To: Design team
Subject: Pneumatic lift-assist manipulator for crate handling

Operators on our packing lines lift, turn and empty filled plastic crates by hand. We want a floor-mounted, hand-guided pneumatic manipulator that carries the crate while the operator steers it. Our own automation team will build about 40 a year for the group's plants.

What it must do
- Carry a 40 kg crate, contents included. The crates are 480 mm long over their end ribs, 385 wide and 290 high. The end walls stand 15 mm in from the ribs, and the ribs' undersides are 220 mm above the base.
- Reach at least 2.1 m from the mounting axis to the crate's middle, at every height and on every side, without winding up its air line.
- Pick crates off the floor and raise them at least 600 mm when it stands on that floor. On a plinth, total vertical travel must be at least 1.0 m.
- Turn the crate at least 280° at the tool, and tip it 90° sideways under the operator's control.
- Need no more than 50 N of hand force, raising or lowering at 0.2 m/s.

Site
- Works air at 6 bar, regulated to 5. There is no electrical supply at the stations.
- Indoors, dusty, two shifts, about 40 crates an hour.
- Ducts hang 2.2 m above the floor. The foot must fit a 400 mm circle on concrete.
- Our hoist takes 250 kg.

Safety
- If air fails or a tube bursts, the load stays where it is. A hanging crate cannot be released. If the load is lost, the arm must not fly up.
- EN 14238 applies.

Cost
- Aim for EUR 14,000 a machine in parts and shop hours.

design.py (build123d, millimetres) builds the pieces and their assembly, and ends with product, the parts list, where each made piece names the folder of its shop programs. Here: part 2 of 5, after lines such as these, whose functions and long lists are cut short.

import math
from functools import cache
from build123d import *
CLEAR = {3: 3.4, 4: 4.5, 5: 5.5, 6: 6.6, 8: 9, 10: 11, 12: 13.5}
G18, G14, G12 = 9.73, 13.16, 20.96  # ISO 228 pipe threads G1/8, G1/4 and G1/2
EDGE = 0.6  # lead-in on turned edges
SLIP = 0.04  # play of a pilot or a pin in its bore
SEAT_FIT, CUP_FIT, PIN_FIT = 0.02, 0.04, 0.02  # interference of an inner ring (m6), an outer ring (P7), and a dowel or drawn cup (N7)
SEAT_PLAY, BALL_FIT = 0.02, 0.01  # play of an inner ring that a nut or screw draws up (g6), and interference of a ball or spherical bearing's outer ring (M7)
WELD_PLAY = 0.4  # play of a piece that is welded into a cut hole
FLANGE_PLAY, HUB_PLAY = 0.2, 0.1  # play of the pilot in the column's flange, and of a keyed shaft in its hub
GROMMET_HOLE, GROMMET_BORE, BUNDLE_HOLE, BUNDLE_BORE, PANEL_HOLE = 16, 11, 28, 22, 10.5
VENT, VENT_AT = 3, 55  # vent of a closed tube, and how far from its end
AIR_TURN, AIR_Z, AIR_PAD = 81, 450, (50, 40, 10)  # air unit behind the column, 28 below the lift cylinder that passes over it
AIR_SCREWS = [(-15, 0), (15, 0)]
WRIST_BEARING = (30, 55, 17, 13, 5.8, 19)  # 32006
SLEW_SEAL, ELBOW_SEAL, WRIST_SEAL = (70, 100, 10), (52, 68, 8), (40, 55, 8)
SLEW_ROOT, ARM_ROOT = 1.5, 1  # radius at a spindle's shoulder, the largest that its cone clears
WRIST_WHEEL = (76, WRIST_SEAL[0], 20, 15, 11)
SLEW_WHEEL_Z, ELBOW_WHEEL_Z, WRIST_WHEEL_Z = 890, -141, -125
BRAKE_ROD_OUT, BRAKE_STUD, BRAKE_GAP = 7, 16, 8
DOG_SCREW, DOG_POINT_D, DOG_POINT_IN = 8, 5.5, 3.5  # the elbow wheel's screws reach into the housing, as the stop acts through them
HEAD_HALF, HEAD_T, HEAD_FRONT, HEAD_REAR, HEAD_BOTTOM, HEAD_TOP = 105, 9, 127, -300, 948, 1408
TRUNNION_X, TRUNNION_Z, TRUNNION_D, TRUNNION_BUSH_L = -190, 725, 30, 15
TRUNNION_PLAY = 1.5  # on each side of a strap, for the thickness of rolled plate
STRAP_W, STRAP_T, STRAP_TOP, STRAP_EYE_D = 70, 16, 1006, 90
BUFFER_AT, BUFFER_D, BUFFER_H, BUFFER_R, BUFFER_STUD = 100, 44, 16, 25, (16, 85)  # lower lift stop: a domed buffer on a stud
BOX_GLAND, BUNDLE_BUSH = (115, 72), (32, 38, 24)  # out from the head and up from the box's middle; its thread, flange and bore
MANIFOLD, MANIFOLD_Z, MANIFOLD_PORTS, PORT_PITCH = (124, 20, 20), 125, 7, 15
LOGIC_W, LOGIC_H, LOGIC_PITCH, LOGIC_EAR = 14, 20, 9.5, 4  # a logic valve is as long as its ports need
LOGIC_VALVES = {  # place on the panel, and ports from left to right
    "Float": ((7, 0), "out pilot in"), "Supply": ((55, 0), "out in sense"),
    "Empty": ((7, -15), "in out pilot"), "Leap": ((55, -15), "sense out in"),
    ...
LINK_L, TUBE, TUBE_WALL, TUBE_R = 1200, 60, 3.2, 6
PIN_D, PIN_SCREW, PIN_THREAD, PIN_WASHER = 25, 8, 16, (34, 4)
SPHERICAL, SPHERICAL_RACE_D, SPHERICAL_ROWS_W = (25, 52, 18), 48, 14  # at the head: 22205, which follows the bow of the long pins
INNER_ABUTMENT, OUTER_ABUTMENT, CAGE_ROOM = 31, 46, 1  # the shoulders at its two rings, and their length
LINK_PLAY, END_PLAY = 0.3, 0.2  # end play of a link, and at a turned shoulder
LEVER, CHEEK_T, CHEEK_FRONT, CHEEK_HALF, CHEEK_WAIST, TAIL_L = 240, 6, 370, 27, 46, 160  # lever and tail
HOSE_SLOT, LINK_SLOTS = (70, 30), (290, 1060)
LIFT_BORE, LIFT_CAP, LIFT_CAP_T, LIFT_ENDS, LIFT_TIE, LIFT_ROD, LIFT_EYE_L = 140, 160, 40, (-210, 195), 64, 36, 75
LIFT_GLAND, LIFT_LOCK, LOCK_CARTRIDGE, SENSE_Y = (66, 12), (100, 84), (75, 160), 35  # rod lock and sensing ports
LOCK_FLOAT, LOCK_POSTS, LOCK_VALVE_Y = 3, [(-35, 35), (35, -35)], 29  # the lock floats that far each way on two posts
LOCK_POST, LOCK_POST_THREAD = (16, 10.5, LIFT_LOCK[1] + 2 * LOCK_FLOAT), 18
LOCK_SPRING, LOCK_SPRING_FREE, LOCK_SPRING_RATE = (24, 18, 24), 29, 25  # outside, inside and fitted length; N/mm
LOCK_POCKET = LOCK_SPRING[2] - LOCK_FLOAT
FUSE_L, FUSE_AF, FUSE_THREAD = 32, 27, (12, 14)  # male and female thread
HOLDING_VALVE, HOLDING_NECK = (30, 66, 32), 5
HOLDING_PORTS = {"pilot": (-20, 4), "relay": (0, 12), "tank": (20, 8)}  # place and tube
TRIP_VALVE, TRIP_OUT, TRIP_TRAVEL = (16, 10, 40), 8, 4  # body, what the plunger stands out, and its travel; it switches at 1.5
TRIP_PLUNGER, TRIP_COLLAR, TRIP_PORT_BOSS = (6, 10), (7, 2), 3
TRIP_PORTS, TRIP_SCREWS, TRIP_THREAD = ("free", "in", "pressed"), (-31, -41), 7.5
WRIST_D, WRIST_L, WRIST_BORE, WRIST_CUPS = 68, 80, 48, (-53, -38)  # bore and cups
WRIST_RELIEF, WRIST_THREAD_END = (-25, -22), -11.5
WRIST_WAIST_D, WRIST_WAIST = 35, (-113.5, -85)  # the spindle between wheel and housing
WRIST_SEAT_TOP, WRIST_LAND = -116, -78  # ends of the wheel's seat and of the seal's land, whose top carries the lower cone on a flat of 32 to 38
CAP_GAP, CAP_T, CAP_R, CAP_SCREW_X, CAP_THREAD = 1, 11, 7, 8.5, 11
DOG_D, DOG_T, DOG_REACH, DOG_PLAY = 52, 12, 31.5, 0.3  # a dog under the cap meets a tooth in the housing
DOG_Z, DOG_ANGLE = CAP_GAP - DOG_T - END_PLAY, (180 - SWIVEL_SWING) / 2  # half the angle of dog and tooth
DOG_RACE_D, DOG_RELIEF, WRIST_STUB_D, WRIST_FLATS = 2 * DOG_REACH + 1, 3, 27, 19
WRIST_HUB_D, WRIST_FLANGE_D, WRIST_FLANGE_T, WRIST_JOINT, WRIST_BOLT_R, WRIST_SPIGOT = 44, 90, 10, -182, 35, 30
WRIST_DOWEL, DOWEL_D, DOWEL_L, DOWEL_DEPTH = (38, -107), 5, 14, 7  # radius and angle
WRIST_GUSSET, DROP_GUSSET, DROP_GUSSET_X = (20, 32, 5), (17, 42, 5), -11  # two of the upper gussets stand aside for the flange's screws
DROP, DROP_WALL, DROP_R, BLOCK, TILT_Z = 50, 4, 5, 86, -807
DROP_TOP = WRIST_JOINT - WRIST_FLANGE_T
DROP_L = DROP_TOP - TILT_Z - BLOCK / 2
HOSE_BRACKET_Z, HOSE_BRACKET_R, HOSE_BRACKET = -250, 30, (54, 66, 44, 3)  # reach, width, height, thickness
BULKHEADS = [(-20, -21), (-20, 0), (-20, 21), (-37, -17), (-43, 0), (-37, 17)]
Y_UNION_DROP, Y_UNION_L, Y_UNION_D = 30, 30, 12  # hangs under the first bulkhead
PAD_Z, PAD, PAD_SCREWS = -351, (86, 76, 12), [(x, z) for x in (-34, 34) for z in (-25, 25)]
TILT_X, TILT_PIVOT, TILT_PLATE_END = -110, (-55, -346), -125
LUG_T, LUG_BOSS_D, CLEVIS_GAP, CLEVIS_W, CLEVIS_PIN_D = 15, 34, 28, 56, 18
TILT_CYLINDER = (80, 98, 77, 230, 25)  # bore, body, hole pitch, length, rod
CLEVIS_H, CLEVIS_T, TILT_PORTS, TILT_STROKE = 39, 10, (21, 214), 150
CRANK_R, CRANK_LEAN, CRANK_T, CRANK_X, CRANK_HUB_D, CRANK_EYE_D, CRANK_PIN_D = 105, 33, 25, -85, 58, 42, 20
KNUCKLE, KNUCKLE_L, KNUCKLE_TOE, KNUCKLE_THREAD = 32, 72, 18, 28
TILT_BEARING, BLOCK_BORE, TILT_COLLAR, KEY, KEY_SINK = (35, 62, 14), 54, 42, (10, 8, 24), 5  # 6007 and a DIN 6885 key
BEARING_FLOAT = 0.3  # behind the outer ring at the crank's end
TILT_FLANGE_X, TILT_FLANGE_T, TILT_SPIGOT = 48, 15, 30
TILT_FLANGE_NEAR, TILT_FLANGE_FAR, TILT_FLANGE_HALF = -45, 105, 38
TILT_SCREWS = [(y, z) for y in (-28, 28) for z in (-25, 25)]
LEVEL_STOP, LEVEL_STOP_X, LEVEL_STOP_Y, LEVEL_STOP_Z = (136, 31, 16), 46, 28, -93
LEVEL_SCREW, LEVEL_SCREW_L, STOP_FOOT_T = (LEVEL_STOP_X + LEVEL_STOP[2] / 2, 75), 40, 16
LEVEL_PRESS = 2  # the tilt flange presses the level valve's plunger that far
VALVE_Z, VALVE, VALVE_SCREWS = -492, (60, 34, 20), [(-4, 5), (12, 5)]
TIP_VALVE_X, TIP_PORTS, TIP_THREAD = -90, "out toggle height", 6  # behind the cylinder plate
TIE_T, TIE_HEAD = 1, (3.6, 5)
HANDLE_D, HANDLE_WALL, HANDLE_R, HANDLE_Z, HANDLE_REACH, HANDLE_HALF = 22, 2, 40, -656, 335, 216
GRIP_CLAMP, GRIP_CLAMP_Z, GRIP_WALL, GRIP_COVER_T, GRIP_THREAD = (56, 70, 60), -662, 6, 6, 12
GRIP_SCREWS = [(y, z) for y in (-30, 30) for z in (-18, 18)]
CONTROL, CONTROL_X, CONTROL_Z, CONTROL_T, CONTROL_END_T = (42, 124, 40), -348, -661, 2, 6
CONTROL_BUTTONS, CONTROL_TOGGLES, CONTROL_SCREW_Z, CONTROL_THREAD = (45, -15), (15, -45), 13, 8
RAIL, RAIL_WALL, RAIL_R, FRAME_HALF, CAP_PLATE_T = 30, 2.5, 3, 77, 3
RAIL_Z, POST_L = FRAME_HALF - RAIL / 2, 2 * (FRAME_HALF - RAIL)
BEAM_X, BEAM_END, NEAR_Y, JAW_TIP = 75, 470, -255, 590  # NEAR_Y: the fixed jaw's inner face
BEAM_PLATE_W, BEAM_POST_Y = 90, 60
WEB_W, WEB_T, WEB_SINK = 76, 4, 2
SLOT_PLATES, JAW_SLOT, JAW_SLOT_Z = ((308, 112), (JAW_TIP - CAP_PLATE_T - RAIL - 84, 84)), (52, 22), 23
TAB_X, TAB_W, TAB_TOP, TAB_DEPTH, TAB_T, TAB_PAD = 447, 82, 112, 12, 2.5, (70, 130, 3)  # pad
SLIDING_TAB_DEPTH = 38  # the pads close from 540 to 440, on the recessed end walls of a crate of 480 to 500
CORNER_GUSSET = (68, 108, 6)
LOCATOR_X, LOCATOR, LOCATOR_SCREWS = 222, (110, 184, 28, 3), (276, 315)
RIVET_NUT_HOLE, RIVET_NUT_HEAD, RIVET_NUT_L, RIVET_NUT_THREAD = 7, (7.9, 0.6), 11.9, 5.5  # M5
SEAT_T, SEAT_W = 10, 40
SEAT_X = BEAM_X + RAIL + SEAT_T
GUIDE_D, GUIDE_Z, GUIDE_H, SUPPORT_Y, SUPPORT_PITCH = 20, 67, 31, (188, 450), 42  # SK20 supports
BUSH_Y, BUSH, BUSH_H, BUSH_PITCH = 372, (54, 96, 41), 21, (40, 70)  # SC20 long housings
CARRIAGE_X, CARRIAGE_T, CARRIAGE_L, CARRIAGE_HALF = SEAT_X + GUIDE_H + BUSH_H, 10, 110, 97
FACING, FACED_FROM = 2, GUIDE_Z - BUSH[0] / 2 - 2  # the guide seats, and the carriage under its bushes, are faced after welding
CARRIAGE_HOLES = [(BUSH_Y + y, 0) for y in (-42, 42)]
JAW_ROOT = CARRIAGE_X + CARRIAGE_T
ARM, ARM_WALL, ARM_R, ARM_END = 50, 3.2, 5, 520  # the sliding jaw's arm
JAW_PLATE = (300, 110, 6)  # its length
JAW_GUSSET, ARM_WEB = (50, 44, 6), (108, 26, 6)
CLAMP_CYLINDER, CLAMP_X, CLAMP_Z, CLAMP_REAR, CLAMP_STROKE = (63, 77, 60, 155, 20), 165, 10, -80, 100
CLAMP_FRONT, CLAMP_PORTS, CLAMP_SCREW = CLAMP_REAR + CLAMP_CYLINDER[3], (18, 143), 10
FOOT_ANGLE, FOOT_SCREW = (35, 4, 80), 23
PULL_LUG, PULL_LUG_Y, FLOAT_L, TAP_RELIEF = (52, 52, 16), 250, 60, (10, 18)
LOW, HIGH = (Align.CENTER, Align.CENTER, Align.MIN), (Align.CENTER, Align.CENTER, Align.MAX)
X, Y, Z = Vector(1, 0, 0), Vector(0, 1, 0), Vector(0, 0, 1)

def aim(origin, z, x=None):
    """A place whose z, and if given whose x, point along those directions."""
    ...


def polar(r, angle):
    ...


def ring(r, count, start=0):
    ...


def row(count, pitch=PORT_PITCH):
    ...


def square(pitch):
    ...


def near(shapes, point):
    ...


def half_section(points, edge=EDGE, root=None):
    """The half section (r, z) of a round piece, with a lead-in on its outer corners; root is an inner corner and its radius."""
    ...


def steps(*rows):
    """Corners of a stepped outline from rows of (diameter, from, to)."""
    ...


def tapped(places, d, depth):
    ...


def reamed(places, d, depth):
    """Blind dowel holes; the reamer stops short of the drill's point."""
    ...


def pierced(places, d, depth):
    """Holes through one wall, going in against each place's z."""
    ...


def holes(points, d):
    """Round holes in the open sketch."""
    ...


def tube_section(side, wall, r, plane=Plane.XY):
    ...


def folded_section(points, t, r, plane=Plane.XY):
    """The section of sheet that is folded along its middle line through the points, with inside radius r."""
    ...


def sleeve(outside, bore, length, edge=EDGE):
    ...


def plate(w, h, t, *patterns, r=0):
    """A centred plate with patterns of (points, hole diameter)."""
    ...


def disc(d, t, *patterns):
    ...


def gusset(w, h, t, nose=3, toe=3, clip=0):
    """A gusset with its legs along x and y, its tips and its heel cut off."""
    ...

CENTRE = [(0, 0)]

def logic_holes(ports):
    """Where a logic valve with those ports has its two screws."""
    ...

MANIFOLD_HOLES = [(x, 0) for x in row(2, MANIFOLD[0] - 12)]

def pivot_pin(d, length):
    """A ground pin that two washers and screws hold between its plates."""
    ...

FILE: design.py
def make_wrist_spindle():
    d, _, width = WRIST_BEARING[:3]
    low, wheel, face = WRIST_CUPS[0] - width, WRIST_WHEEL_Z - WRIST_WHEEL[2] / 2, WRIST_JOINT + WRIST_FLANGE_T
    with BuildPart() as part:
        revolve(half_section(steps((0, WRIST_JOINT - 6), (WRIST_SPIGOT - SLIP, WRIST_JOINT - 6, face), (WRIST_HUB_D, face, wheel),
                                   (WRIST_WHEEL[1] - SLIP, wheel, WRIST_SEAT_TOP), (WRIST_WAIST_D, *WRIST_WAIST), (WRIST_SEAL[0] - SLIP, WRIST_LAND, low),
                                   (d + SEAT_FIT, low, WRIST_CUPS[0]), (d - SEAT_PLAY, WRIST_CUPS[0] + 2, WRIST_RELIEF[0]),
                                   (d - 2.4, *WRIST_RELIEF), (d, WRIST_RELIEF[1], WRIST_THREAD_END), (WRIST_STUB_D, WRIST_THREAD_END, CAP_GAP),
                                   (0, CAP_GAP)), 1, ((d / 2, low), ARM_ROOT)), Axis.Z)
        with Locations(*[(0, y, DOG_Z) for y in row(2, WRIST_FLATS + d)]):
            Box(d, d, CAP_GAP - DOG_Z, align=LOW, mode=Mode.SUBTRACT)
        tapped([Pos(s * CAP_SCREW_X, 0, CAP_GAP) for s in (-1, 1)], 4, CAP_THREAD)
    return part.part


def make_wrist_dog():
    with BuildPart() as part:
        with BuildSketch():
            Polygon((0, 0), *[polar(WRIST_D, s * DOG_ANGLE) for s in (-1, 1)], align=None)
            Circle(DOG_REACH, mode=Mode.INTERSECT)
            Circle(DOG_D / 2)
        extrude(amount=DOG_T)
        with BuildSketch():
            Circle((WRIST_STUB_D + DOG_PLAY) / 2)
            Rectangle(DOG_D, WRIST_FLATS + DOG_PLAY, mode=Mode.INTERSECT)
        extrude(amount=DOG_T, mode=Mode.SUBTRACT)
    return part.part


def make_wrist_cap():
    with BuildPart() as part:
        Cylinder(WRIST_D / 2, CAP_T, align=LOW)
        fillet(part.edges().sort_by(Axis.Z)[-1], CAP_R)
        chamfer(part.edges().sort_by(Axis.Z)[0], EDGE)
        pierced([Pos(s * CAP_SCREW_X, 0, CAP_T) for s in (-1, 1)], CLEAR[4], CAP_T)
    return part.part


WRIST_BOLTS = ring(WRIST_BOLT_R, 6, 30)


def make_wrist_flange():
    return disc(WRIST_FLANGE_D, WRIST_FLANGE_T, (WRIST_BOLTS, CLEAR[8]), ([polar(*WRIST_DOWEL)], DOWEL_D + SLIP), (CENTRE, WRIST_SPIGOT + WELD_PLAY))


def make_wrist_gusset():
    return gusset(*WRIST_GUSSET, clip=5)


# ================================================================ drop tube, handle and tilt drive
def make_drop_flange():
    with BuildPart() as part:
        with BuildSketch():
            Circle(WRIST_FLANGE_D / 2)
            holes(WRIST_BOLTS, 8)
            holes(CENTRE, WRIST_SPIGOT)
        extrude(amount=WRIST_FLANGE_T)
        reamed([Pos(*polar(*WRIST_DOWEL), WRIST_FLANGE_T)], DOWEL_D - PIN_FIT, DOWEL_DEPTH)
    return part.part


DROP_HOLES = [aim((x, -DROP / 2, VALVE_Z + z - DROP_TOP), -Y) for x, z in VALVE_SCREWS]


def make_drop_tube():
    with BuildPart() as part:
        extrude(tube_section(DROP, DROP_WALL, DROP_R), -DROP_L)
        pierced(DROP_HOLES, 4, DROP_WALL)
    return part.part


def make_drop_gusset():
    return gusset(*DROP_GUSSET, clip=4)


def make_hose_bracket():
    reach, w, h, t = HOSE_BRACKET
    with BuildPart() as part:
        extrude(folded_section([(-t / 2, -h), (-t / 2, -t / 2), (-reach, -t / 2)], t, t, Plane.XZ), w / 2, both=True)
        fillet(part.edges().filter_by(Axis.Z).group_by(Axis.X)[0], HOSE_BRACKET_R)
        pierced([Pos(x, y, 0) for x, y in BULKHEADS], 12.5, t)
    return part.part


def make_cylinder_pad():
    return plate(*PAD, (PAD_SCREWS, 8))


TIP_HOLES = [aim((TIP_VALVE_X + x, 0, 0), -Z) for x in logic_holes(TIP_PORTS)]


def make_cylinder_plate():
    with BuildPart() as part:
        with BuildSketch():
            with Locations((PAD[0] / 2, 0)):
                Rectangle(PAD[0] / 2 - TILT_PLATE_END, PAD[1], align=(Align.MAX, Align.CENTER))
            holes(PAD_SCREWS, CLEAR[8])
        extrude(amount=PAD[2])
        tapped(TIP_HOLES, 4, TIP_THREAD)
    return part.part


def make_cylinder_lug():
    root, top = DROP / 2 + PAD[2] - TILT_PIVOT[0], PAD_Z + PAD[1] / 2 - TILT_PIVOT[1]
    with BuildPart() as part:
        with BuildSketch():
            Polygon((8, -13), (root, -18), (root, top), (root - 14, top), (8, 13), align=None)
            holes(CENTRE, LUG_BOSS_D + WELD_PLAY)
        extrude(amount=LUG_T)
    return part.part


def make_lug_boss():
    return sleeve(LUG_BOSS_D, CLEVIS_PIN_D + 2, CLEVIS_GAP - 0.4)


def make_clevis_pin():
    return pivot_pin(CLEVIS_PIN_D, CLEVIS_W + END_PLAY)


def make_tilt_block():
    with BuildPart() as part:
        Box(BLOCK, BLOCK, BLOCK)
        Cylinder(BLOCK_BORE / 2, BLOCK, mode=Mode.SUBTRACT)
        for s, extra in ((-1, BEARING_FLOAT), (1, 0)):
            pierced([aim((0, 0, s * BLOCK / 2), s * Z)], TILT_BEARING[1] - BALL_FIT, TILT_BEARING[2] + extra)
        chamfer([e for e in part.edges().filter_by(GeomType.CIRCLE) if abs(e.arc_center.Z) > BLOCK / 2 - 1], EDGE)
    return part.part


LEVEL_HOLE = aim((LEVEL_SCREW[1] - LEVEL_STOP_Y, LEVEL_STOP[1] / 2, LEVEL_STOP[2] / 2), Y)
LEVEL_TRIP_Z = LEVEL_PRESS - TILT_FLANGE_HALF
LEVEL_VALVE_HOLES = [aim((LEVEL_STOP[0] / 2, LEVEL_TRIP_Z + z - LEVEL_STOP_Z - LEVEL_STOP[1] / 2, LEVEL_STOP[2] / 2), X) for z in TRIP_SCREWS]


def make_level_stop():
    with BuildPart() as part:
        Box(*LEVEL_STOP, align=LOW)
        pierced([LEVEL_HOLE], 8, LEVEL_STOP[1])
        tapped(LEVEL_VALVE_HOLES, 4, TRIP_THREAD)
    return part.part


def make_stop_foot():
    with BuildPart() as part:
        with BuildSketch():
            Polygon((6, 0), (6, -BLOCK / 2), (LEVEL_STOP_X - 20, LEVEL_STOP_Z), (LEVEL_STOP_X, LEVEL_STOP_Z), (LEVEL_STOP_X, 0), align=None)
        extrude(amount=STOP_FOOT_T)
    return part.part


SHAFT_END, SHAFT_THREAD = CRANK_X + 0.5, 22
KEY_X, KEYWAY, KEYWAY_L = SHAFT_END + KEY[2] / 2, TILT_BEARING[0] / 2 + 3.3, KEY[2] + KEY[0] / 2 + 0.5  # the keyway is open at the shaft's end


def make_tilt_shaft():
    d, end, nose = TILT_BEARING[0], SHAFT_END, TILT_FLANGE_X + TILT_FLANGE_T + 6
    with BuildPart() as part:
        revolve(half_section(steps((0, end), (d - HUB_PLAY, end, -BLOCK / 2 - 4), (d - SEAT_PLAY, -BLOCK / 2 - 2, BLOCK / 2),
                                   (TILT_COLLAR, BLOCK / 2, TILT_FLANGE_X),
                                   (TILT_SPIGOT - SLIP, TILT_FLANGE_X, nose), (0, nose))), Axis.Z)
        with BuildSketch(Plane((d / 2, 0, end), x_dir=Z, z_dir=X)):
            SlotOverall(2 * KEYWAY_L, KEY[0])
        extrude(amount=KEY_SINK, both=True, mode=Mode.SUBTRACT)
        tapped([aim((0, 0, end), -Z)], 10, SHAFT_THREAD)
    return part.part


def make_tilt_flange():
    half, far = TILT_FLANGE_HALF, TILT_FLANGE_FAR
    with BuildPart() as part:
        with BuildSketch():
            Polygon((TILT_FLANGE_NEAR, -half), (far, -half), (far, half + 24), (far - 24, half + 24), (far - 24, half), (TILT_FLANGE_NEAR, half), align=None)
            holes(CENTRE, TILT_SPIGOT + WELD_PLAY)
            holes(TILT_SCREWS, 10)
        extrude(amount=TILT_FLANGE_T)
    return part.part


def make_bearing_spacer():
    return sleeve(TILT_COLLAR, TILT_BEARING[0] + 0.2, BLOCK - 2 * TILT_BEARING[2])


def make_crank_spacer():
    return sleeve(TILT_COLLAR, TILT_BEARING[0] + 0.2, -BLOCK / 2 - CRANK_X - CRANK_T)


CRANK_SCREW = aim((0, CRANK_HUB_D / 2, CRANK_T / 2), Y)


def make_crank(keyed=True):
    lean = math.degrees(math.acos((CRANK_HUB_D - CRANK_EYE_D) / 2 / CRANK_R))
    hub, eye = polar(CRANK_HUB_D / 2, lean), polar(CRANK_EYE_D / 2, lean)
    with BuildPart() as part:
        with BuildSketch():
            Circle(CRANK_HUB_D / 2)
            with Locations((CRANK_R, 0)):
                Circle(CRANK_EYE_D / 2)
            Polygon((hub[0], -hub[1]), (CRANK_R + eye[0], -eye[1]), (CRANK_R + eye[0], eye[1]), hub, align=None)
            holes(CENTRE, TILT_BEARING[0])
            if keyed:
                Rectangle(KEYWAY, KEY[0], align=(Align.MIN, Align.CENTER), mode=Mode.SUBTRACT)
            holes([(CRANK_R, 0)], CRANK_PIN_D)
        extrude(amount=CRANK_T)
        pierced([CRANK_SCREW], 6, CRANK_HUB_D / 2)
    return part.part


CRANK_COLLAR = CRANK_X - TILT_X - KNUCKLE / 2 - END_PLAY


def make_crank_pin():
    end = CRANK_COLLAR + KNUCKLE + 2 * END_PLAY
    with BuildPart() as part:
        revolve(half_section(steps((0, 1 - CRANK_T), (CRANK_PIN_D + CUP_FIT, 1 - CRANK_T, 0), (28, 0, CRANK_COLLAR), (CRANK_PIN_D - SLIP, CRANK_COLLAR, end),
                                   (0, end))), Axis.Z)
        tapped([Pos(0, 0, end)], PIN_SCREW, PIN_THREAD)
    return part.part


def make_knuckle():
    with BuildPart() as part:
        with Locations((0, 0, KNUCKLE_L)):
            Box(KNUCKLE, KNUCKLE, KNUCKLE_L + KNUCKLE_TOE, align=HIGH)
        pierced([aim((KNUCKLE / 2, 0, 0), X)], CRANK_PIN_D + 3, KNUCKLE)
        tapped([Pos(0, 0, KNUCKLE_L)], 20, KNUCKLE_THREAD)
    return part.part


CONTROL_HALF = CONTROL[1] / 2 + CONTROL_END_T


def make_handle():
    with BuildPart() as part:
        with BuildLine() as path:
            FilletPolyline((0, GRIP_CLAMP[1] / 2), (0, HANDLE_HALF), (-HANDLE_REACH, HANDLE_HALF), (-HANDLE_REACH, CONTROL_HALF), radius=HANDLE_R)
        with BuildSketch(Plane((0, GRIP_CLAMP[1] / 2, 0), z_dir=Y)):
            Circle(HANDLE_D / 2)
            Circle(HANDLE_D / 2 - HANDLE_WALL, mode=Mode.SUBTRACT)
        sweep(path=path.line)
        pierced([aim((HANDLE_D / 2, GRIP_CLAMP[1] / 2 + VENT_AT, 0), X)], VENT, HANDLE_D / 2)
    return part.part


GRIP_FACE = GRIP_CLAMP[0] - DROP / 2 - GRIP_WALL - 1  # a gap of 1 is left to the cover, so that its screws squeeze the tube


def make_handle_clamp():
    back = -DROP / 2 - GRIP_WALL
    with BuildPart() as part:
        with BuildSketch() as outline:
            with Locations((back, 0)):
                Rectangle(GRIP_FACE - back, GRIP_CLAMP[1], align=(Align.MIN, Align.CENTER))
            with Locations((-DROP / 2, 0)):
                Rectangle(DROP, DROP + WELD_PLAY, align=(Align.MIN, Align.CENTER), mode=Mode.SUBTRACT)
        extrude(amount=GRIP_CLAMP[2] / 2, both=True)
        tapped([aim((GRIP_FACE, y, z), X) for y, z in GRIP_SCREWS], 5, GRIP_THREAD)
    return part.part


def make_clamp_cover():
    return plate(GRIP_CLAMP[1] + 2, GRIP_CLAMP[2], GRIP_COVER_T, (GRIP_SCREWS, CLEAR[5]), r=2)


def make_control_box():
    depth, length, h = CONTROL
    z, t = (h - CONTROL_T) / 2, CONTROL_T
    with BuildPart() as part:
        extrude(folded_section([(depth, -z), (t / 2, -z), (t / 2, z), (depth, z)], t, t, Plane.XZ), length / 2, both=True)
        pierced([aim((0, y, 0), -X) for y in CONTROL_BUTTONS + CONTROL_TOGGLES], PANEL_HOLE, t)
    return part.part


def make_control_end():
    with BuildPart() as part:
        with BuildSketch() as outline:
            Rectangle(CONTROL[0], CONTROL[2], align=(Align.MIN, Align.CENTER))
            fillet(outline.vertices().group_by(Axis.X)[0], 2 * CONTROL_T)
        extrude(amount=CONTROL_END_T)
        tapped([aim((CONTROL[0], s * CONTROL_SCREW_Z, CONTROL_END_T / 2), X) for s in (-1, 1)], 3, CONTROL_THREAD)
    return part.part


CONTROL_SCREWS = [(y * (CONTROL_HALF - CONTROL_END_T / 2), z * CONTROL_SCREW_Z) for y in (-1, 1) for z in (-1, 1)]


def make_control_cover():
    return plate(2 * CONTROL_HALF + 2, CONTROL[2], CONTROL_T, (CONTROL_SCREWS, CLEAR[3]), (CENTRE, GROMMET_HOLE), r=2)


# ================================================================ clamp
def rail(length, mitre=0, nuts=()):
    """Square tube along x from 0; a mitre leaves its long side toward -y (1) or +y (-1)."""
    with BuildPart() as part:
        extrude(tube_section(RAIL, RAIL_WALL, RAIL_R, Plane.YZ), length)
        if mitre:
            split(bisect_by=Plane((RAIL / 2, 0, 0), z_dir=(1, -mitre, 0)))
        pierced([aim((length - VENT_AT, 0, -RAIL / 2), -Z)], VENT, RAIL_WALL)
        if nuts:
            pierced([Pos(x, 0, RAIL / 2) for x in nuts], RIVET_NUT_HOLE, RAIL_WALL)
    return part.part


NEAR_RAIL_L, BEAM_RAIL_L = JAW_TIP - CAP_PLATE_T - BEAM_X, BEAM_END - NEAR_Y + RAIL


def make_beam_rail():
    return rail(BEAM_RAIL_L, -1)


def make_jaw_rail():
    return rail(NEAR_RAIL_L, 1)


def make_jaw_top_rail():
    return rail(NEAR_RAIL_L, 1, [x - BEAM_X for x in LOCATOR_SCREWS])


def make_post():
    return rail(POST_L)


def make_rail_cap():
    return plate(RAIL - 1, RAIL - 1, CAP_PLATE_T, r=RAIL_R)


def make_beam_plate():
    return plate(BEAM_PLATE_W, 2 * FRAME_HALF, BEAM_X - TILT_FLANGE_X - TILT_FLANGE_T, (TILT_SCREWS, CLEAR[10]), (CENTRE, TILT_SPIGOT))


def make_web():
    return plate(WEB_W, POST_L, WEB_T)


def make_corner_gusset():
    return gusset(*CORNER_GUSSET, nose=16)


def slotted_plate(w):
    with BuildPart() as part:
        with BuildSketch():
            Rectangle(w, POST_L)
            with Locations((0, -JAW_SLOT_Z), (0, JAW_SLOT_Z)):
                RectangleRounded(*JAW_SLOT, 8, mode=Mode.SUBTRACT)
        extrude(amount=WEB_T)
    return part.part


def make_wide_slotted_plate():
    return slotted_plate(SLOT_PLATES[0][1])


def make_narrow_slotted_plate():
    return slotted_plate(SLOT_PLATES[1][1])


def tab(depth):
    """A shallow tray, its face on z = 0; its folded top stands under the crate's grip rib and carries it."""
    t, x, knee = TAB_T, (TAB_W - TAB_T) / 2, TAB_TOP - 2 * TAB_T
    with BuildPart() as part:
        extrude(folded_section([(-x, depth), (-x, t / 2), (x, t / 2), (x, depth)], t, t, Plane.XZ.offset(FRAME_HALF)), knee - t + FRAME_HALF, dir=Y)
        extrude(folded_section([(knee - t, t / 2), (TAB_TOP - t / 2, t / 2), (TAB_TOP - t / 2, depth)], t, t, Plane.YZ), TAB_W / 2 - 2.5 * t, both=True)
    return part.part


def make_jaw_tab():
    return tab(TAB_DEPTH)


def make_sliding_tab():
    return tab(SLIDING_TAB_DEPTH)


def make_tab_pad():
    return plate(*TAB_PAD, r=5)


def make_locator():
    length, reach, w, t = LOCATOR
    with BuildPart() as part:
        with BuildSketch() as outline:
            Polygon((0, 0), (length, 0), (length, w), (w, w), (w, reach), (0, reach), align=None)
            fillet(outline.vertices().group_by(Axis.Y)[-1] + [near(outline.vertices(), (w, w))], 8)
            holes([(x - LOCATOR_X, RAIL / 2) for x in LOCATOR_SCREWS], CLEAR[5])
        extrude(amount=t)
    return part.part


SUPPORT_SCREWS = [s * GUIDE_Z + k * SUPPORT_PITCH / 2 for s in (-1, 1) for k in (-1, 1)]
FOOT_SCREWS = [CLAMP_Z + s * CLAMP_CYLINDER[2] / 2 for s in (-1, 1)]
BUSH_SCREWS = [(BUSH_Y + j * BUSH_PITCH[1] / 2, s * GUIDE_Z + k * BUSH_PITCH[0] / 2) for s in (-1, 1) for j in (-1, 1) for k in (-1, 1)]


def make_guide_seat():
    return plate(SEAT_W, 2 * CARRIAGE_HALF, SEAT_T, ([(0, z) for z in SUPPORT_SCREWS], 6))


def make_foot_seat():
    return plate(SEAT_W, 2 * FRAME_HALF, SEAT_T, ([(0, z) for z in FOOT_SCREWS], 8))


def make_cylinder_foot():
    leg, t, length = FOOT_ANGLE
    pitch = CLAMP_CYLINDER[2]
    with BuildPart() as part:
        with BuildSketch():
            Rectangle(leg, t, align=Align.MIN)
            Rectangle(t, leg, align=Align.MIN)
        extrude(amount=length / 2, both=True)
        pierced([aim((CLAMP_X - pitch / 2 - SEAT_X, t, s * pitch / 2), Y) for s in (-1, 1)], CLEAR[CLAMP_SCREW], t)
        pierced([aim((t, FOOT_SCREW, s * pitch / 2), X) for s in (-1, 1)], CLEAR[8], t)
    return part.part

def make_carriage():
    tongue = PULL_LUG_Y + PULL_LUG[2]
    with BuildPart() as part:
        with BuildSketch(Plane.XY.offset(CARRIAGE_T)):
            with Locations((BUSH_Y, 0)):
                Rectangle(CARRIAGE_L, 2 * CARRIAGE_HALF)
            with Locations((tongue, CLAMP_Z)):
                Rectangle(BUSH_Y - tongue, PULL_LUG[1] - 8, align=(Align.MIN, Align.CENTER))
                Rectangle(*TAP_RELIEF, align=(Align.MIN, Align.CENTER), mode=Mode.SUBTRACT)
            holes(BUSH_SCREWS + CARRIAGE_HOLES, CLEAR[6])
        extrude(amount=-CARRIAGE_T - FACING)
        with Locations(*[(BUSH_Y, z) for z in row(2, CARRIAGE_HALF + FACED_FROM)]):
            Box(CARRIAGE_L, CARRIAGE_HALF - FACED_FROM, FACING, align=HIGH, mode=Mode.SUBTRACT)
    return part.part


def make_pull_lug():
    return plate(*PULL_LUG, (CENTRE, 16), r=4)


def make_jaw_arm():
    with BuildPart() as part:
        extrude(tube_section(ARM, ARM_WALL, ARM_R, Plane.YZ), ARM_END - JAW_ROOT)
        pierced([aim((2 * VENT_AT, 0, -ARM / 2), -Z)], VENT, ARM_WALL)
    return part.part


def make_arm_cap():
    return plate(ARM - 2, ARM - 2, CAP_PLATE_T, r=ARM_R - 1)


def make_jaw_plate():
    return plate(*JAW_PLATE, r=5)


def make_jaw_gusset():
    return gusset(*JAW_GUSSET, nose=5, toe=16, clip=4)


def make_arm_web():
    return gusset(*ARM_WEB, clip=4)


# ================================================================ bought pieces
CAP_HEAD = {3: (5.5, 2.5), 4: (7, 3), 5: (8.5, 4), 6: (10, 5), 8: (13, 6), 10: (16, 8), 12: (18, 10)}  # ISO 4762: head, key
BUTTON_HEAD = {3: (5.7, 1.65, 2), 4: (7.6, 2.2, 2.5), 5: (9.5, 2.75, 3), 6: (10.5, 3.3, 4), 8: (14, 4.4, 5)}  # ISO 7380: head, height, key


def hexagon(af, z, height, mode=Mode.ADD):
    with BuildSketch(Plane.XY.offset(z)) as sketch:
        RegularPolygon(af / 2, 6, major_radius=False)
    extrude(sketch.sketch, height, mode=mode)


def shank(d, length):
    return [(0, -length), (d / 2 - 0.5, -length), (d / 2, 0.5 - length), (d / 2, 0)]


@cache
def cap_screw(d, length):
    head, key = CAP_HEAD[d]
    with BuildPart() as part:
        revolve(half_section(shank(d, length) + [(head / 2, 0), (head / 2, 0.9 * d), (head / 2 - 0.1 * d, d), (0, d)], 0), Axis.Z)
        hexagon(key, 0.45 * d, d, Mode.SUBTRACT)
    return part.part


@cache
def button_screw(d, length):
    head, height, key = BUTTON_HEAD[d]
    with BuildPart() as part:
        revolve(half_section(shank(d, length) + [(head / 2, 0), (head / 2, 0.2 * height), (0.41 * head, 0.65 * height), (0.65 * key, height), (0, height)], 0),
                Axis.Z)
        hexagon(key, 0.2 * height, height, Mode.SUBTRACT)
    return part.part


@cache
def set_screw(d, length):
    with BuildPart() as part:
        revolve(half_section(shank(d, length) + [(0, 0)], 0), Axis.Z)
        hexagon(d / 2, 0, -d / 2, Mode.SUBTRACT)
    return part.part


DOG_SCREW_L, DOG_SCREW_THREAD, DOG_SCREW_SEAT = 16, 11.7, 0.3  # its chamfered point seats that far down the cone of its hole


def make_dog_screw():
    with BuildPart() as part:
        revolve(half_section(steps((0, -DOG_SCREW_L), (DOG_POINT_D, -DOG_SCREW_L, -DOG_SCREW_THREAD), (DOG_SCREW, -DOG_SCREW_THREAD, 0), (0, 0)), 0.4), Axis.Z)
        hexagon(DOG_SCREW / 2, 0, -DOG_SCREW / 2, Mode.SUBTRACT)
    return part.part


def hex_bolt(d, length, af, height):
    with BuildPart() as part:
        revolve(half_section(shank(d, length) + [(0, 0)], 0), Axis.Z)
        hexagon(af, 0, height)
    return part.part


@cache
def nut(d, af, height):
    with BuildPart() as part:
        hexagon(af, 0, height)
        Cylinder(d / 2, height, align=LOW, mode=Mode.SUBTRACT)
    return part.part


@cache
def plain_ring(outside, bore, length):
    return sleeve(outside, bore, length, 0)


def round_bar(d, length, edge=EDGE):
    with BuildPart() as part:
        revolve(half_section(steps((0, 0), (d, 0, length), (0, length)), edge), Axis.Z)
    return part.part


RACE_ANGLE = 14


def raceway(bearing, z, side):
    """Radius of a taper roller bearing's outer (1) or inner (-1) raceway."""
    bore, outside, width, _, roller, _ = bearing
    lean = math.radians(RACE_ANGLE)
    return (bore + outside) / 4 + side * roller / 2 / math.cos(lean) + (z - width / 2) * math.tan(lean)


@cache
def bearing_cup(bearing):
    outside, width = bearing[1], bearing[3]
    with BuildPart() as part:
        revolve(half_section([(raceway(bearing, 0, 1) + 0.06, 0), (outside / 2, 0), (outside / 2, width), (raceway(bearing, width, 1) + 0.06, width)], 1),
                Axis.Z)
    return part.part


@cache
def bearing_cone(bearing):
    bore, outside, width, _, roller, count = bearing
    rib = raceway(bearing, width, -1) + 0.25 * roller
    with BuildPart() as part:
        revolve(half_section([(bore / 2, 0.5), (raceway(bearing, 0.5, -1) + 0.3, 0.5), (raceway(bearing, 0.88 * width, -1) + 0.3, 0.88 * width),
                              (rib, 0.88 * width), (rib, width), (bore / 2, width)], 1), Axis.Z)
        with Locations(*[Rot(0, 0, 360 * k / count) * Pos((bore + outside) / 4, 0, width / 2) * Rot(0, RACE_ANGLE, 0) for k in range(count)]):
            Cylinder(roller / 2, 0.6 * width)
    return part.part


def make_head_outer_ring():
    _, outside, width = SPHERICAL
    with BuildPart() as part:
        Cylinder(outside / 2, width, align=LOW)
        chamfer(part.edges().filter_by(GeomType.CIRCLE), 1)
        with Locations((0, 0, width / 2)):
            Sphere(SPHERICAL_RACE_D / 2, mode=Mode.SUBTRACT)
    return part.part


def make_head_inner_ring():
    bore, _, width = SPHERICAL
    with BuildPart() as part:
        with Locations((0, 0, width / 2)):
            Sphere(SPHERICAL_RACE_D / 2 - 0.05)
            Cylinder(SPHERICAL_RACE_D, SPHERICAL_ROWS_W, mode=Mode.INTERSECT)
            Cylinder(INNER_ABUTMENT / 2, width)
            Cylinder(bore / 2, width, mode=Mode.SUBTRACT)
    return part.part


@cache
def lip_seal(seal):
    d, outside, width = seal
    r, rim = d / 2, outside / 2
    with BuildPart() as part:
        revolve(half_section([(r + 1, 0), (rim, 0), (rim, width), (rim - 2, width), (rim - 2, 2), (r + 3, 2), (r + 3, width - 1), (r + 1, width - 1),
                              (r, width - 2.5), (r, width - 3.5), (r + 1, 2)], 0), Axis.Z)
    return part.part


def locknut(size):
    d, outside, height = size
    with BuildPart() as part:
        revolve(half_section(steps((outside, 0, height), (d, height, 0)), 1), Axis.Z)
        with PolarLocations(outside / 2, 4):
            Box(5, 6, height, align=LOW, mode=Mode.SUBTRACT)
    return part.part


def make_clinch_nut():
    with BuildPart() as part:
        revolve(half_section(steps((5.4, -0.9, 0), (7.9, 0, 2), (4, 2, -0.9)), 0), Axis.Z)
    return part.part


def make_parallel_key():
    return plate(KEY[2], *KEY[:2])


def make_rivet_nut():
    head, height = RIVET_NUT_HEAD
    neck = RIVET_NUT_THREAD - RIVET_NUT_L
    with BuildPart() as part:
        revolve(half_section(steps((RIVET_NUT_HOLE - 0.1, -RIVET_NUT_L, 0), (head, 0, height), (5.6, height, neck), (5, neck, -RIVET_NUT_L)), 0), Axis.Z)
    return part.part


def make_grease_nipple():
    with BuildPart() as part:
        revolve(half_section(shank(6, 5) + [(2.5, 3), (2, 6), (3.2, 8), (2.2, 10.5), (0, 10.5)], 0), Axis.Z)
        hexagon(7, 0, 3)
    return part.part


def grommet(hole, bore, t, lip=2):
    with BuildPart() as part:
        revolve(half_section(steps((hole + 2 * lip, -t - 2, -t), (hole, -t, 0), (hole + 4, 0, 2), (bore, 2, -t - 2))), Axis.Z)
    return part.part


def make_bundle_bush():
    thread, flange, bore = BUNDLE_BUSH
    with BuildPart() as part:
        revolve(half_section(steps((thread, -8, 0), (flange, 0, 4), (bore, 4, -8)), 1), Axis.Z)
    return part.part


def cable_tie(width, d, beside=0):
    """Drawn tight round a tube of diameter d and, if it has one, a tube beside it toward +x; the tail is cut off."""
    pitch = (d + beside) / 2
    lean = math.degrees(math.acos((d - beside) / 2 / pitch))
    with BuildPart() as part:
        with BuildSketch():
            for over, mode in ((TIE_T, Mode.ADD), (0, Mode.SUBTRACT)):
                Circle(d / 2 + over, mode=mode)
                if beside:
                    a, b = polar(d / 2 + over, lean), polar(beside / 2 + over, lean)
                    Polygon((a[0], -a[1]), (pitch + b[0], -b[1]), (pitch + b[0], b[1]), a, align=None, mode=mode)
                    with Locations((pitch, 0)):
                        Circle(beside / 2 + over, mode=mode)
        extrude(amount=width / 2, both=True)
        with Locations((-(d + TIE_T + TIE_HEAD[0]) / 2, 0, 0)):
            Box(*TIE_HEAD, width + 2 * TIE_T)
    return part.part


def make_slot_grommet(wall=2.5, flange=2, lip=0.8):
    length, width = HOSE_SLOT
    with BuildPart() as part:
        for over, low, high in ((flange, 0, 1.5), (0, -TUBE_WALL, 0), (lip, -TUBE_WALL - 1.5, -TUBE_WALL)):
            with BuildSketch(Plane.XY.offset(low)):
                SlotOverall(length + 2 * over, width + 2 * over)
                SlotOverall(length - 2 * wall, width - 2 * wall, mode=Mode.SUBTRACT)
            extrude(amount=high - low)
    return part.part


PORT_BOSS = 5


def compact_cylinder(bore, side, pitch, length, rod, chamber, ports, port=G14, screw=8, through=False, grooved=False):
    """Compact cylinder: rear face on z = 0, ports toward -y; its screws pass through counterbored holes, or go into threads at both ends."""
    lobe = side - pitch
    with BuildPart() as part:
        with BuildSketch():
            RectangleRounded(side, side, 5 if grooved else lobe / 2)
            with PolarLocations(side / 2, 4):
                if grooved:
                    with Locations(*[(0, s * y * side) for s in (-1, 1) for y in (0.2, 0.33)]):
                        Rectangle(6, 3, mode=Mode.SUBTRACT)
                else:
                    Rectangle(0.07 * side, pitch - lobe, mode=Mode.SUBTRACT)
            with Locations((0, -side / 2)):
                Rectangle(port + 9, 2 * PORT_BOSS)
        extrude(amount=length)
        with Locations((0, 0, chamber[0])):
            Cylinder(bore / 2, chamber[1] - chamber[0], align=LOW, mode=Mode.SUBTRACT)
        pierced([Pos(0, 0, length)], rod + 0.1, length - chamber[1])
        pierced([aim((0, 0, 0), -Z)], bore, 1.5)
        mouths = [aim((0, -side / 2 - PORT_BOSS, z), -Y) for z in ports]
        pierced(mouths, port, 7.5)
        pierced(mouths, 4, (side - bore) / 2 + PORT_BOSS + 1)
        rear = [aim((x, y, 0), -Z) for x, y in square(pitch)]
        if through:
            pierced(rear, CLEAR[screw], length)
            pierced(rear, CAP_HEAD[screw][0] + 0.6, screw + 2)
        else:
            pierced(rear + [Pos(x, y, length) for x, y in square(pitch)], screw, 18)
    return part.part


def piston_rod(bore, piston, rod, length, stud, stud_l):
    """Piston and rod, with the rod's shoulder on z = 0."""
    with BuildPart() as part:
        revolve(half_section(steps((0, -length - piston), (bore - 0.1, -length - piston, -length), (rod, -length, 0), (stud, 0, stud_l), (0, stud_l))), Axis.Z)
    return part.part


BRAKE_PORT, BRAKE_CHAMBER, BRAKE_STROKE = 8, 5, 5


def brake_cylinder(brake):
    return compact_cylinder(*brake[:5], (BRAKE_CHAMBER, brake[3] - 10), [BRAKE_PORT], G18, brake[5], through=True)


def brake_piston(brake):
    piston = brake[3] - 10 - BRAKE_CHAMBER - BRAKE_STROKE
    return piston_rod(brake[0], piston, brake[4], brake[3] + BRAKE_ROD_OUT - BRAKE_CHAMBER - piston, 8, BRAKE_STUD)


TRUNNION_END = HEAD_HALF + STRAP_T + TRUNNION_PLAY
LIFT_PORTS = (LIFT_ENDS[0] + LIFT_CAP_T / 2, LIFT_ENDS[1] - LIFT_CAP_T / 2)
SENSE_PORTS = [aim((-LIFT_CAP / 2, y, z), -X, Z) for y, z in zip((-SENSE_Y, SENSE_Y), LIFT_PORTS)]
LIFT_MOUTHS = [aim((-LIFT_CAP / 2, 0, z), -X, -Y) for z in LIFT_PORTS]  # cap side and rod side
POST_HOLES = [Pos(x, y, LIFT_ENDS[1]) for x, y in LOCK_POSTS]
LOCK_PORT = aim((-LIFT_LOCK[0] / 2, 0, LIFT_LOCK[1] / 2), -X, Z)
# two trip valves on the lock's back, whose plungers touch a post's washer above and the cylinder's cap below
LOCK_TRIPS = [aim((-(LIFT_LOCK[0] + TRIP_VALVE[1]) / 2, s * LOCK_VALVE_Y, (LIFT_LOCK[1] + s * LOCK_POST[2]) / 2), s * Z, s * Y) for s in (1, -1)]
LOCK_VALVE_HOLES = [at * aim((0, -TRIP_VALVE[1] / 2, z), Y) for at in LOCK_TRIPS for z in TRIP_SCREWS]


def make_lift_cylinder():
    """Tie-rod cylinder about its centre trunnion, ports toward -x."""
    low, high = LIFT_ENDS
    nose = high + LIFT_GLAND[1]
    with BuildPart() as part:
        for z, side, t in ((low, LIFT_CAP, LIFT_CAP_T), (-25, LIFT_CAP + 10, 50), (high - LIFT_CAP_T, LIFT_CAP, LIFT_CAP_T)):
            with BuildSketch(Plane.XY.offset(z)):
                RectangleRounded(side, side, 6)
            extrude(amount=t)
        revolve(half_section(steps((0, low + 1), (LIFT_BORE + 10, low + 1, high - 1), (LIFT_GLAND[0], high - 1, nose), (0, nose)), 0), Axis.Z)
        with Locations(*[(x, y, low - 18) for x, y in square(2 * LIFT_TIE)]):
            Cylinder(8, high - low + 17, align=LOW)
        with BuildSketch(Plane.XY.offset(low)):
            with Locations(*square(2 * LIFT_TIE)):
                RegularPolygon(12, 6, major_radius=False)
        extrude(amount=-12)
        Cylinder(22, 2 * (HEAD_HALF - TRUNNION_PLAY), rotation=(90, 0, 0))
        Cylinder(TRUNNION_D / 2 - 0.02, 2 * TRUNNION_END, rotation=(90, 0, 0))
        pierced([aim((0, s * TRUNNION_END, 0), s * Y) for s in (-1, 1)], 10, 24)
        pierced([Pos(0, 0, high - LIFT_CAP_T)], LIFT_BORE, high - low - 2 * LIFT_CAP_T)
        pierced([Pos(0, 0, nose)], LIFT_ROD + 0.1, LIFT_CAP_T + LIFT_GLAND[1])
        for mouth, thread, depth, passage, s in zip(LIFT_MOUTHS, (G14, G12), (10, FUSE_THREAD[1]), (9, 14), (-1, 1)):
            pierced([mouth], thread, depth)
            pierced([mouth], passage, 38)
            pierced([aim((30 - LIFT_CAP / 2, s * y, mouth.position.Z), s * Z) for y in (0, SENSE_Y)], passage - 2, LIFT_CAP_T / 2 + 1)
        pierced(SENSE_PORTS, G18, 7.5)
        pierced(SENSE_PORTS, 4, 34)
        pierced(POST_HOLES, 10, LOCK_POST_THREAD)
    return part.part


def make_lift_lock():
    """The rod lock over the lift cylinder's upper cap: springs in it clamp the rod both ways until air frees it."""
    side, height = LIFT_LOCK
    with BuildPart() as part:
        with BuildSketch():
            RectangleRounded(side, side, 6)
        extrude(amount=height)
        with Locations((0, 0, height / 2)):
            Cylinder(LOCK_CARTRIDGE[0] / 2, LOCK_CARTRIDGE[1], rotation=(90, 0, 0))
        pierced([aim((0, 0, 0), -Z)], LIFT_GLAND[0] + 1, LIFT_GLAND[1] + 0.5)
        pierced([Pos(0, 0, height)], LIFT_ROD + 0.1, height)
        pierced([Pos(x, y, height) for x, y in LOCK_POSTS], LOCK_POST[0] + 0.4, height)
        pierced([aim((x, y, z), way) for x, y in LOCK_POSTS for z, way in ((0, -Z), (height, Z))], LOCK_SPRING[0] + 1, LOCK_POCKET)
        pierced([LOCK_PORT], G18, 7.5)
        pierced(LOCK_VALVE_HOLES, 4, TRIP_THREAD)
    return part.part


TRIP_PORT_Z = {word: z - TRIP_OUT - TRIP_VALVE[2] / 2 for word, z in zip(TRIP_PORTS, row(len(TRIP_PORTS), LOGIC_PITCH))}


def make_trip_valve():
    """Its screws pass along y, and its ports look toward +x."""
    w, t, _ = TRIP_VALVE
    with BuildPart() as part:
        with Locations((0, 0, -TRIP_OUT)):
            Box(*TRIP_VALVE, align=HIGH)
        with Locations(*[aim((w / 2, 0, z), X) for z in TRIP_PORT_Z.values()]):
            Cylinder(4, TRIP_PORT_BOSS, align=LOW)
        pierced([Pos(0, 0, -TRIP_OUT)], TRIP_PLUNGER[0] + 0.1, TRIP_PLUNGER[1] - TRIP_OUT)
        pierced([Pos(0, 0, -TRIP_PLUNGER[1])], TRIP_COLLAR[0] + 0.1, TRIP_COLLAR[1] + TRIP_TRAVEL)
        pierced([aim((0, t / 2, z), Y) for z in TRIP_SCREWS], CLEAR[4], t)
    return part.part


def make_trip_plunger():
    (d, length), (collar, t) = TRIP_PLUNGER, TRIP_COLLAR
    with BuildPart() as part:
        revolve(half_section(steps((0, -length - t), (collar, -length - t, -length), (d, -length, -d / 2), (0, -d / 2)), 0), Axis.Z)
        with Locations((0, 0, -d / 2)):
            Sphere(d / 2)
    return part.part


def make_floor_buffer():
    """A domed buffer on a stud with a hexagon socket; the dome's tip is on z = 0."""
    d, length = BUFFER_STUD
    with BuildPart() as part:
        with BuildSketch(Plane.XZ):
            with Locations((0, BUFFER_R)):
                Circle(BUFFER_R)
            Rectangle(BUFFER_D / 2, BUFFER_H, align=Align.MIN, mode=Mode.INTERSECT)
            with Locations((0, BUFFER_H)):
                Rectangle(d / 2, length, align=Align.MIN)
        revolve(axis=Axis.Z)
        hexagon(d / 2, BUFFER_H + length, -d / 2, Mode.SUBTRACT)
    return part.part


def make_lift_eye():
    with BuildPart() as part:
        Cylinder(CHEEK_HALF, TUBE - 1, rotation=(90, 0, 0))
        Cylinder(23, LIFT_EYE_L, align=HIGH)
        Cylinder(PIN_D / 2, TUBE, rotation=(90, 0, 0), mode=Mode.SUBTRACT)
        pierced([aim((0, 0, -LIFT_EYE_L), -Z)], 30, 45)
    return part.part


def make_clevis():
    """The tilt cylinder's double clevis, about its pin; the cylinder lies toward +z."""
    side, pitch = TILT_CYLINDER[1:3]
    with BuildPart() as part:
        with BuildSketch(Plane.YZ):
            Circle(LUG_BOSS_D / 2)
            Rectangle(LUG_BOSS_D, CLEVIS_H - CLEVIS_T, align=(Align.CENTER, Align.MIN))
            holes(CENTRE, CLEVIS_PIN_D)
        extrude(amount=CLEVIS_W / 2, both=True)
        Box(CLEVIS_GAP, side, side, mode=Mode.SUBTRACT)
        with BuildSketch(Plane.XY.offset(CLEVIS_H)):
            RectangleRounded(side, side, 5)
            holes(square(pitch), CLEAR[8])
        extrude(amount=-CLEVIS_T)
    return part.part


FLOAT_END = FLOAT_L + PULL_LUG[2]


def make_floating_joint():
    with BuildPart() as part:
        revolve(half_section(steps((16, 22, 0), (26, 0, 14), (41, 14, FLOAT_L - 14), (26, FLOAT_L - 14, FLOAT_L), (16, FLOAT_L, FLOAT_END),
                                   (0, FLOAT_END, 22)), 1.2), Axis.Z)
    return part.part


FITTING_H, FITTING_REACH, FITTING_THREAD = 11, 20, 6


@cache
def push_in_elbow(thread, tube):
    """The thread points to -z, the tube leaves toward +x."""
    with BuildPart() as part:
        revolve(half_section(shank(thread, FITTING_THREAD) + [(tube / 2 + 2.5, 0), (tube / 2 + 2.5, FITTING_H + tube / 2 + 3), (0, FITTING_H + tube / 2 + 3)],
                             0), Axis.Z)
        hexagon(thread + 3, 0, 3)
        with Locations(aim((0, 0, FITTING_H), X)):
            Cylinder(tube / 2 + 2.2, FITTING_REACH, align=LOW)
            Cylinder(tube / 2 + 0.1, FITTING_REACH, align=LOW, mode=Mode.SUBTRACT)
        pierced([Pos(0, 0, FITTING_H)], tube - 2, FITTING_H + FITTING_THREAD)
    return part.part


def make_air_fuse():
    with BuildPart() as part:
        revolve(half_section(shank(G12, FUSE_THREAD[0]) + [(0, 0)], 0), Axis.Z)
        hexagon(FUSE_AF, 0, FUSE_L)
        pierced([Pos(0, 0, FUSE_L)], G12, FUSE_THREAD[1])
        pierced([Pos(0, 0, FUSE_L)], 14, FUSE_L + FUSE_THREAD[0])
    return part.part


HOLDING_MOUTHS = {word: aim((HOLDING_VALVE[0] / 2, y, HOLDING_NECK + HOLDING_VALVE[2] / 2), X) for word, (y, _) in HOLDING_PORTS.items()}


def make_holding_valve():
    """The thread points to -z, the tubes leave toward +x."""
    with BuildPart() as part:
        revolve(half_section(shank(G12, FUSE_THREAD[0]) + [(0, 0)], 0), Axis.Z)
        hexagon(FUSE_AF, 0, HOLDING_NECK)
        with Locations((0, 0, HOLDING_NECK)):
            Box(*HOLDING_VALVE, align=LOW)
        for word, (_, tube) in HOLDING_PORTS.items():
            with Locations(HOLDING_MOUTHS[word]):
                Cylinder(tube / 2 + 3, PORT_BOSS, align=LOW)
        pierced([aim((0, 0, -FUSE_THREAD[0]), -Z)], 14, FUSE_THREAD[0] + HOLDING_NECK)
    return part.part


def push_in_straight(thread, tube):
    with BuildPart() as part:
        revolve(half_section(steps((thread, -FITTING_THREAD, 0), (tube + 6, 0, FITTING_REACH), (tube + 0.2, FITTING_REACH, 4), (tube - 2, 4, -FITTING_THREAD))),
                Axis.Z)
        hexagon(tube + 7, 0, 3.5)
        pierced([Pos(0, 0, 4)], tube - 2, 5)
    return part.part


def make_throttle_stem():
    with BuildPart() as part:
        revolve(half_section(steps((0, -FITTING_THREAD), (G14, -FITTING_THREAD, 0), (10, 0, 18), (15, 18, 22), (6, 22, 26), (11, 26, 32), (0, 32))), Axis.Z)
        hexagon(17, 0, 4)
    return part.part


CHECK_PILOT_REACH = 17


def throttle_body(pilot=False):
    with BuildPart() as part:
        with Locations((0, 0, 4)):
            Cylinder(9, 14, align=LOW)
        with Locations(aim((0, 0, FITTING_H), X)):
            Cylinder(5.8, FITTING_REACH + 4, align=LOW)
            Cylinder(3.1, FITTING_REACH + 4, align=LOW, mode=Mode.SUBTRACT)
        if pilot:
            with Locations(aim((0, 0, FITTING_H), -X)):
                Cylinder(4, CHECK_PILOT_REACH, align=LOW)
                Cylinder(2.1, CHECK_PILOT_REACH, align=LOW, mode=Mode.SUBTRACT)
        pierced([Pos(0, 0, 18)], 10, 14)
    return part.part


def silencer(thread):
    with BuildPart() as part:
        revolve(half_section(shank(thread, FITTING_THREAD) + [(thread / 2, 4), (thread / 3, 12), (0, 12)], 0), Axis.Z)
        hexagon(thread + 2, 0, 3)
    return part.part


def bulkhead(tube):
    with BuildPart() as part:
        revolve(half_section(steps((12, -18, 0), (11, 0, 11), (tube + 0.2, 11, -18))), Axis.Z)
        hexagon(14, 0, 4)
        pierced([Pos(0, 0, 5)], tube + 0.2, 6)
    return part.part


Y_UNION_OUTLETS = [(x, 0, -Y_UNION_L) for x in row(2, Y_UNION_D)]


def make_y_union():
    """One socket on z = 0, and two side by side below."""
    with BuildPart() as part:
        Cylinder(Y_UNION_D / 2, Y_UNION_L, align=HIGH)
        with BuildSketch(Plane.XY.offset(-Y_UNION_L)):
            SlotCenterToCenter(Y_UNION_D, Y_UNION_D + 1)
        extrude(amount=0.6 * Y_UNION_L)
        pierced([Pos(0, 0, 0), *[aim(at, -Z) for at in Y_UNION_OUTLETS]], 6.2, 0.4 * Y_UNION_L)
    return part.part


VALVE_BODY, VALVE_PORTS = (-16, 25), [(4, 1), (4.5, -1), (19.5, -1), (-10.5, -1)]  # between its end caps; ports by x and side


def make_tilt_valve():
    with BuildPart() as part:
        with Locations((sum(VALVE_BODY) / 2, 0, 0)):
            Box(VALVE_BODY[1] - VALVE_BODY[0], *VALVE[1:], align=LOW)
        pierced([Pos(x, y, VALVE[2]) for x, y in VALVE_SCREWS], CLEAR[4], VALVE[2])
        pierced([aim((x, s * VALVE[1] / 2, VALVE[2] / 2), s * Y) for x, s in VALVE_PORTS], G18, 7.5)
        pierced([aim((VALVE_PORTS[0][0] + x, VALVE[1] / 2, VALVE[2] / 2), Y) for x in row(2, 28)], 5, 7.5)  # exhausts
    return part.part


CAP_PORT = aim((0, 0, (1 - VALVE[2]) / 2), -Z)  # the second pilot, in the back of the short cap


def valve_cap(length, *ports):
    with BuildPart() as part:
        Box(length, VALVE[1] - 1, VALVE[2] - 1)
        fillet(part.edges().filter_by(Axis.Y), 2)
        if ports:
            pierced(ports, 3.2, 8)
    return part.part


def logic_ports(ports):
    words = ports.split()
    return {word: (x, 0, LOGIC_H + PORT_BOSS) for word, x in zip(words, row(len(words), LOGIC_PITCH))}


def logic_valve(ports):
    screws = logic_holes(ports)
    with BuildPart() as part:
        Box(2 * (screws[1] + LOGIC_EAR), LOGIC_W, LOGIC_H, align=LOW)
        with Locations(*logic_ports(ports).values()):
            Cylinder(4.5, PORT_BOSS, align=HIGH)
        pierced([Pos(x, 0, LOGIC_H) for x in screws], CLEAR[4], LOGIC_H)
    return part.part


def panel_valve(name):
    return logic_valve(LOGIC_VALVES[name][1])


def make_manifold():
    with BuildPart() as part:
        Box(*MANIFOLD, align=LOW)
        with Locations(*[(x, 0, MANIFOLD[2]) for x in row(MANIFOLD_PORTS)]):
            Cylinder(6.5, PORT_BOSS, align=LOW)
        pierced([Pos(x, y, MANIFOLD[2]) for x, y in MANIFOLD_HOLES], CLEAR[4], MANIFOLD[2])
    return part.part


FOOT_PLATE = 4


def air_device(side, height, lugs, ports, round_body=False):
    """A regulator or reservoir lying on its mounting foot, upright along y, with push-in ports on its face."""
    with BuildPart() as part:
        with BuildSketch():
            Rectangle(abs(lugs[1][0] - lugs[0][0]) + 10, abs(lugs[1][1] - lugs[0][1]) + 10)
            holes([(x - (lugs[0][0] + lugs[1][0]) / 2, y - (lugs[0][1] + lugs[1][1]) / 2) for x, y in lugs], CLEAR[4])
        extrude(amount=FOOT_PLATE)
        shift = -(lugs[0][1] + lugs[1][1]) / 2
        if round_body:
            with Locations((0, shift, side / 2 + 1)):
                Cylinder(side / 2, height, rotation=(90, 0, 0))
        else:
            with Locations((0, shift - height / 4, 0)):
                Box(side, height / 2, side + 1, align=LOW)
            with Locations(aim((0, shift, side / 2 + 1), Y)):
                Cone(side / 2 - 1, side / 4, height / 4, align=LOW)
                Cylinder(side / 4 + 2, height / 2, align=LOW)
        with Locations(*[(0, shift - height / 4 + y, side - 2) for y in row(ports)]):
            Cylinder(6, 8, align=LOW)
    return part.part


HAND_VALVE, HAND_PORT_PITCH = (20, 18, 16), 6


def hand_valve(toggle):
    """Panel valve: the panel's inner face on z = 0, three ports at the back."""
    with BuildPart() as part:
        Box(*HAND_VALVE, align=HIGH)
        pierced([aim((x, 0, -HAND_VALVE[2]), -Z) for x in row(3, HAND_PORT_PITCH)], 3.2, 8)
        Cylinder(5, 7, align=LOW)
        with Locations((0, 0, 6)):
            Cone(1.6, 2.4, 15, align=LOW) if toggle else Cylinder(3.5, 4, align=LOW)
    return part.part


AIR_PORT_X, AIR_PORT_Z, AIR_PORT_Y = 32, -65, (-40, 45)


def make_air_unit():
    """Lockable valve and filter regulator with gauge, on its bracket; x points away from the column."""
    with BuildPart() as part:
        with Locations((0, 0, 15)):
            Box(4, AIR_PAD[0], 90, align=(Align.MIN, Align.CENTER, Align.MAX))
        with Locations((4, AIR_PORT_Y[0], AIR_PORT_Z)):
            Box(2 * AIR_PORT_X - 8, AIR_PORT_Y[1] - AIR_PORT_Y[0], 40, align=(Align.MIN, Align.MIN, Align.CENTER))
        with Locations((AIR_PORT_X, 18, AIR_PORT_Z)):
            Cylinder(19, 52, align=LOW)
            Cylinder(22, 100, align=HIGH)
            Cylinder(6, 112, align=HIGH)
            Cylinder(19, 42, rotation=(0, 90, 0), align=LOW)
        with Locations((AIR_PORT_X, -24, AIR_PORT_Z)):
            Box(36, 10, 36, align=LOW)
        pierced([aim((4, y, z), X) for y, z in AIR_SCREWS], CLEAR[6], 4)
        pierced([aim((AIR_PORT_X, y, AIR_PORT_Z), Y * y) for y in AIR_PORT_Y], G14, 10)
    return part.part


UNION_L = 60


def make_union_rotor():
    with BuildPart() as part:
        revolve(half_section(steps((16, -40, -36), (14, -36, -8), (22, -8, 0), (G14, 0, 9), (8, 9, -40))), Axis.Z)
    return part.part


def make_union_stator():
    with BuildPart() as part:
        revolve(half_section(steps((17, -UNION_L, -46), (32, -46, -8.1), (14.1, -8.1, -35.9), (16.1, -35.9, -40.1), (10.2, -40.1, -UNION_L))), Axis.Z)
    return part.part


SUPPORT, SUPPORT_CLAMP_Z = (60, 20, 10, 30, 50), 45.3  # base length, thickness, base height, post width, height


def make_shaft_support():
    length, t, base, post, height = SUPPORT
    with BuildPart() as part:
        Box(length, t, base, align=LOW)
        Box(post, t, height, align=LOW)
        with Locations((0, 0, GUIDE_H)):
            Cylinder(GUIDE_D / 2, t, rotation=(90, 0, 0), mode=Mode.SUBTRACT)
            Box(1.5, t, height, align=LOW, mode=Mode.SUBTRACT)
        pierced([Pos(s * SUPPORT_PITCH / 2, 0, base) for s in (-1, 1)], CLEAR[6], base)
        pierced([aim((post / 2, 0, SUPPORT_CLAMP_Z), X)], 5, post)
        pierced([aim((post / 2, 0, SUPPORT_CLAMP_Z), X)], CLEAR[5], post / 2)
    return part.part


BUSH_HOLES = [(j * BUSH_PITCH[0] / 2, k * BUSH_PITCH[1] / 2) for j in (-1, 1) for k in (-1, 1)]


def make_bush_housing():
    w, length, h = BUSH
    with BuildPart() as part:
        with BuildSketch(Plane.XZ):
            Polygon((-w / 2, 0), (w / 2, 0), (w / 2, h - 6), (w / 2 - 12, h - 6), (w / 2 - 17, h), (17 - w / 2, h), (12 - w / 2, h - 6), (-w / 2, h - 6),
                    align=None)
            holes([(0, BUSH_H)], GUIDE_D + 0.04)
        extrude(amount=length / 2, both=True)
        pierced([aim((0, s * length / 2, BUSH_H), s * Y) for s in (-1, 1)], 32, 5)
        pierced([aim((x, y, 0), -Z) for x, y in BUSH_HOLES], 6, 12)
    return part.part
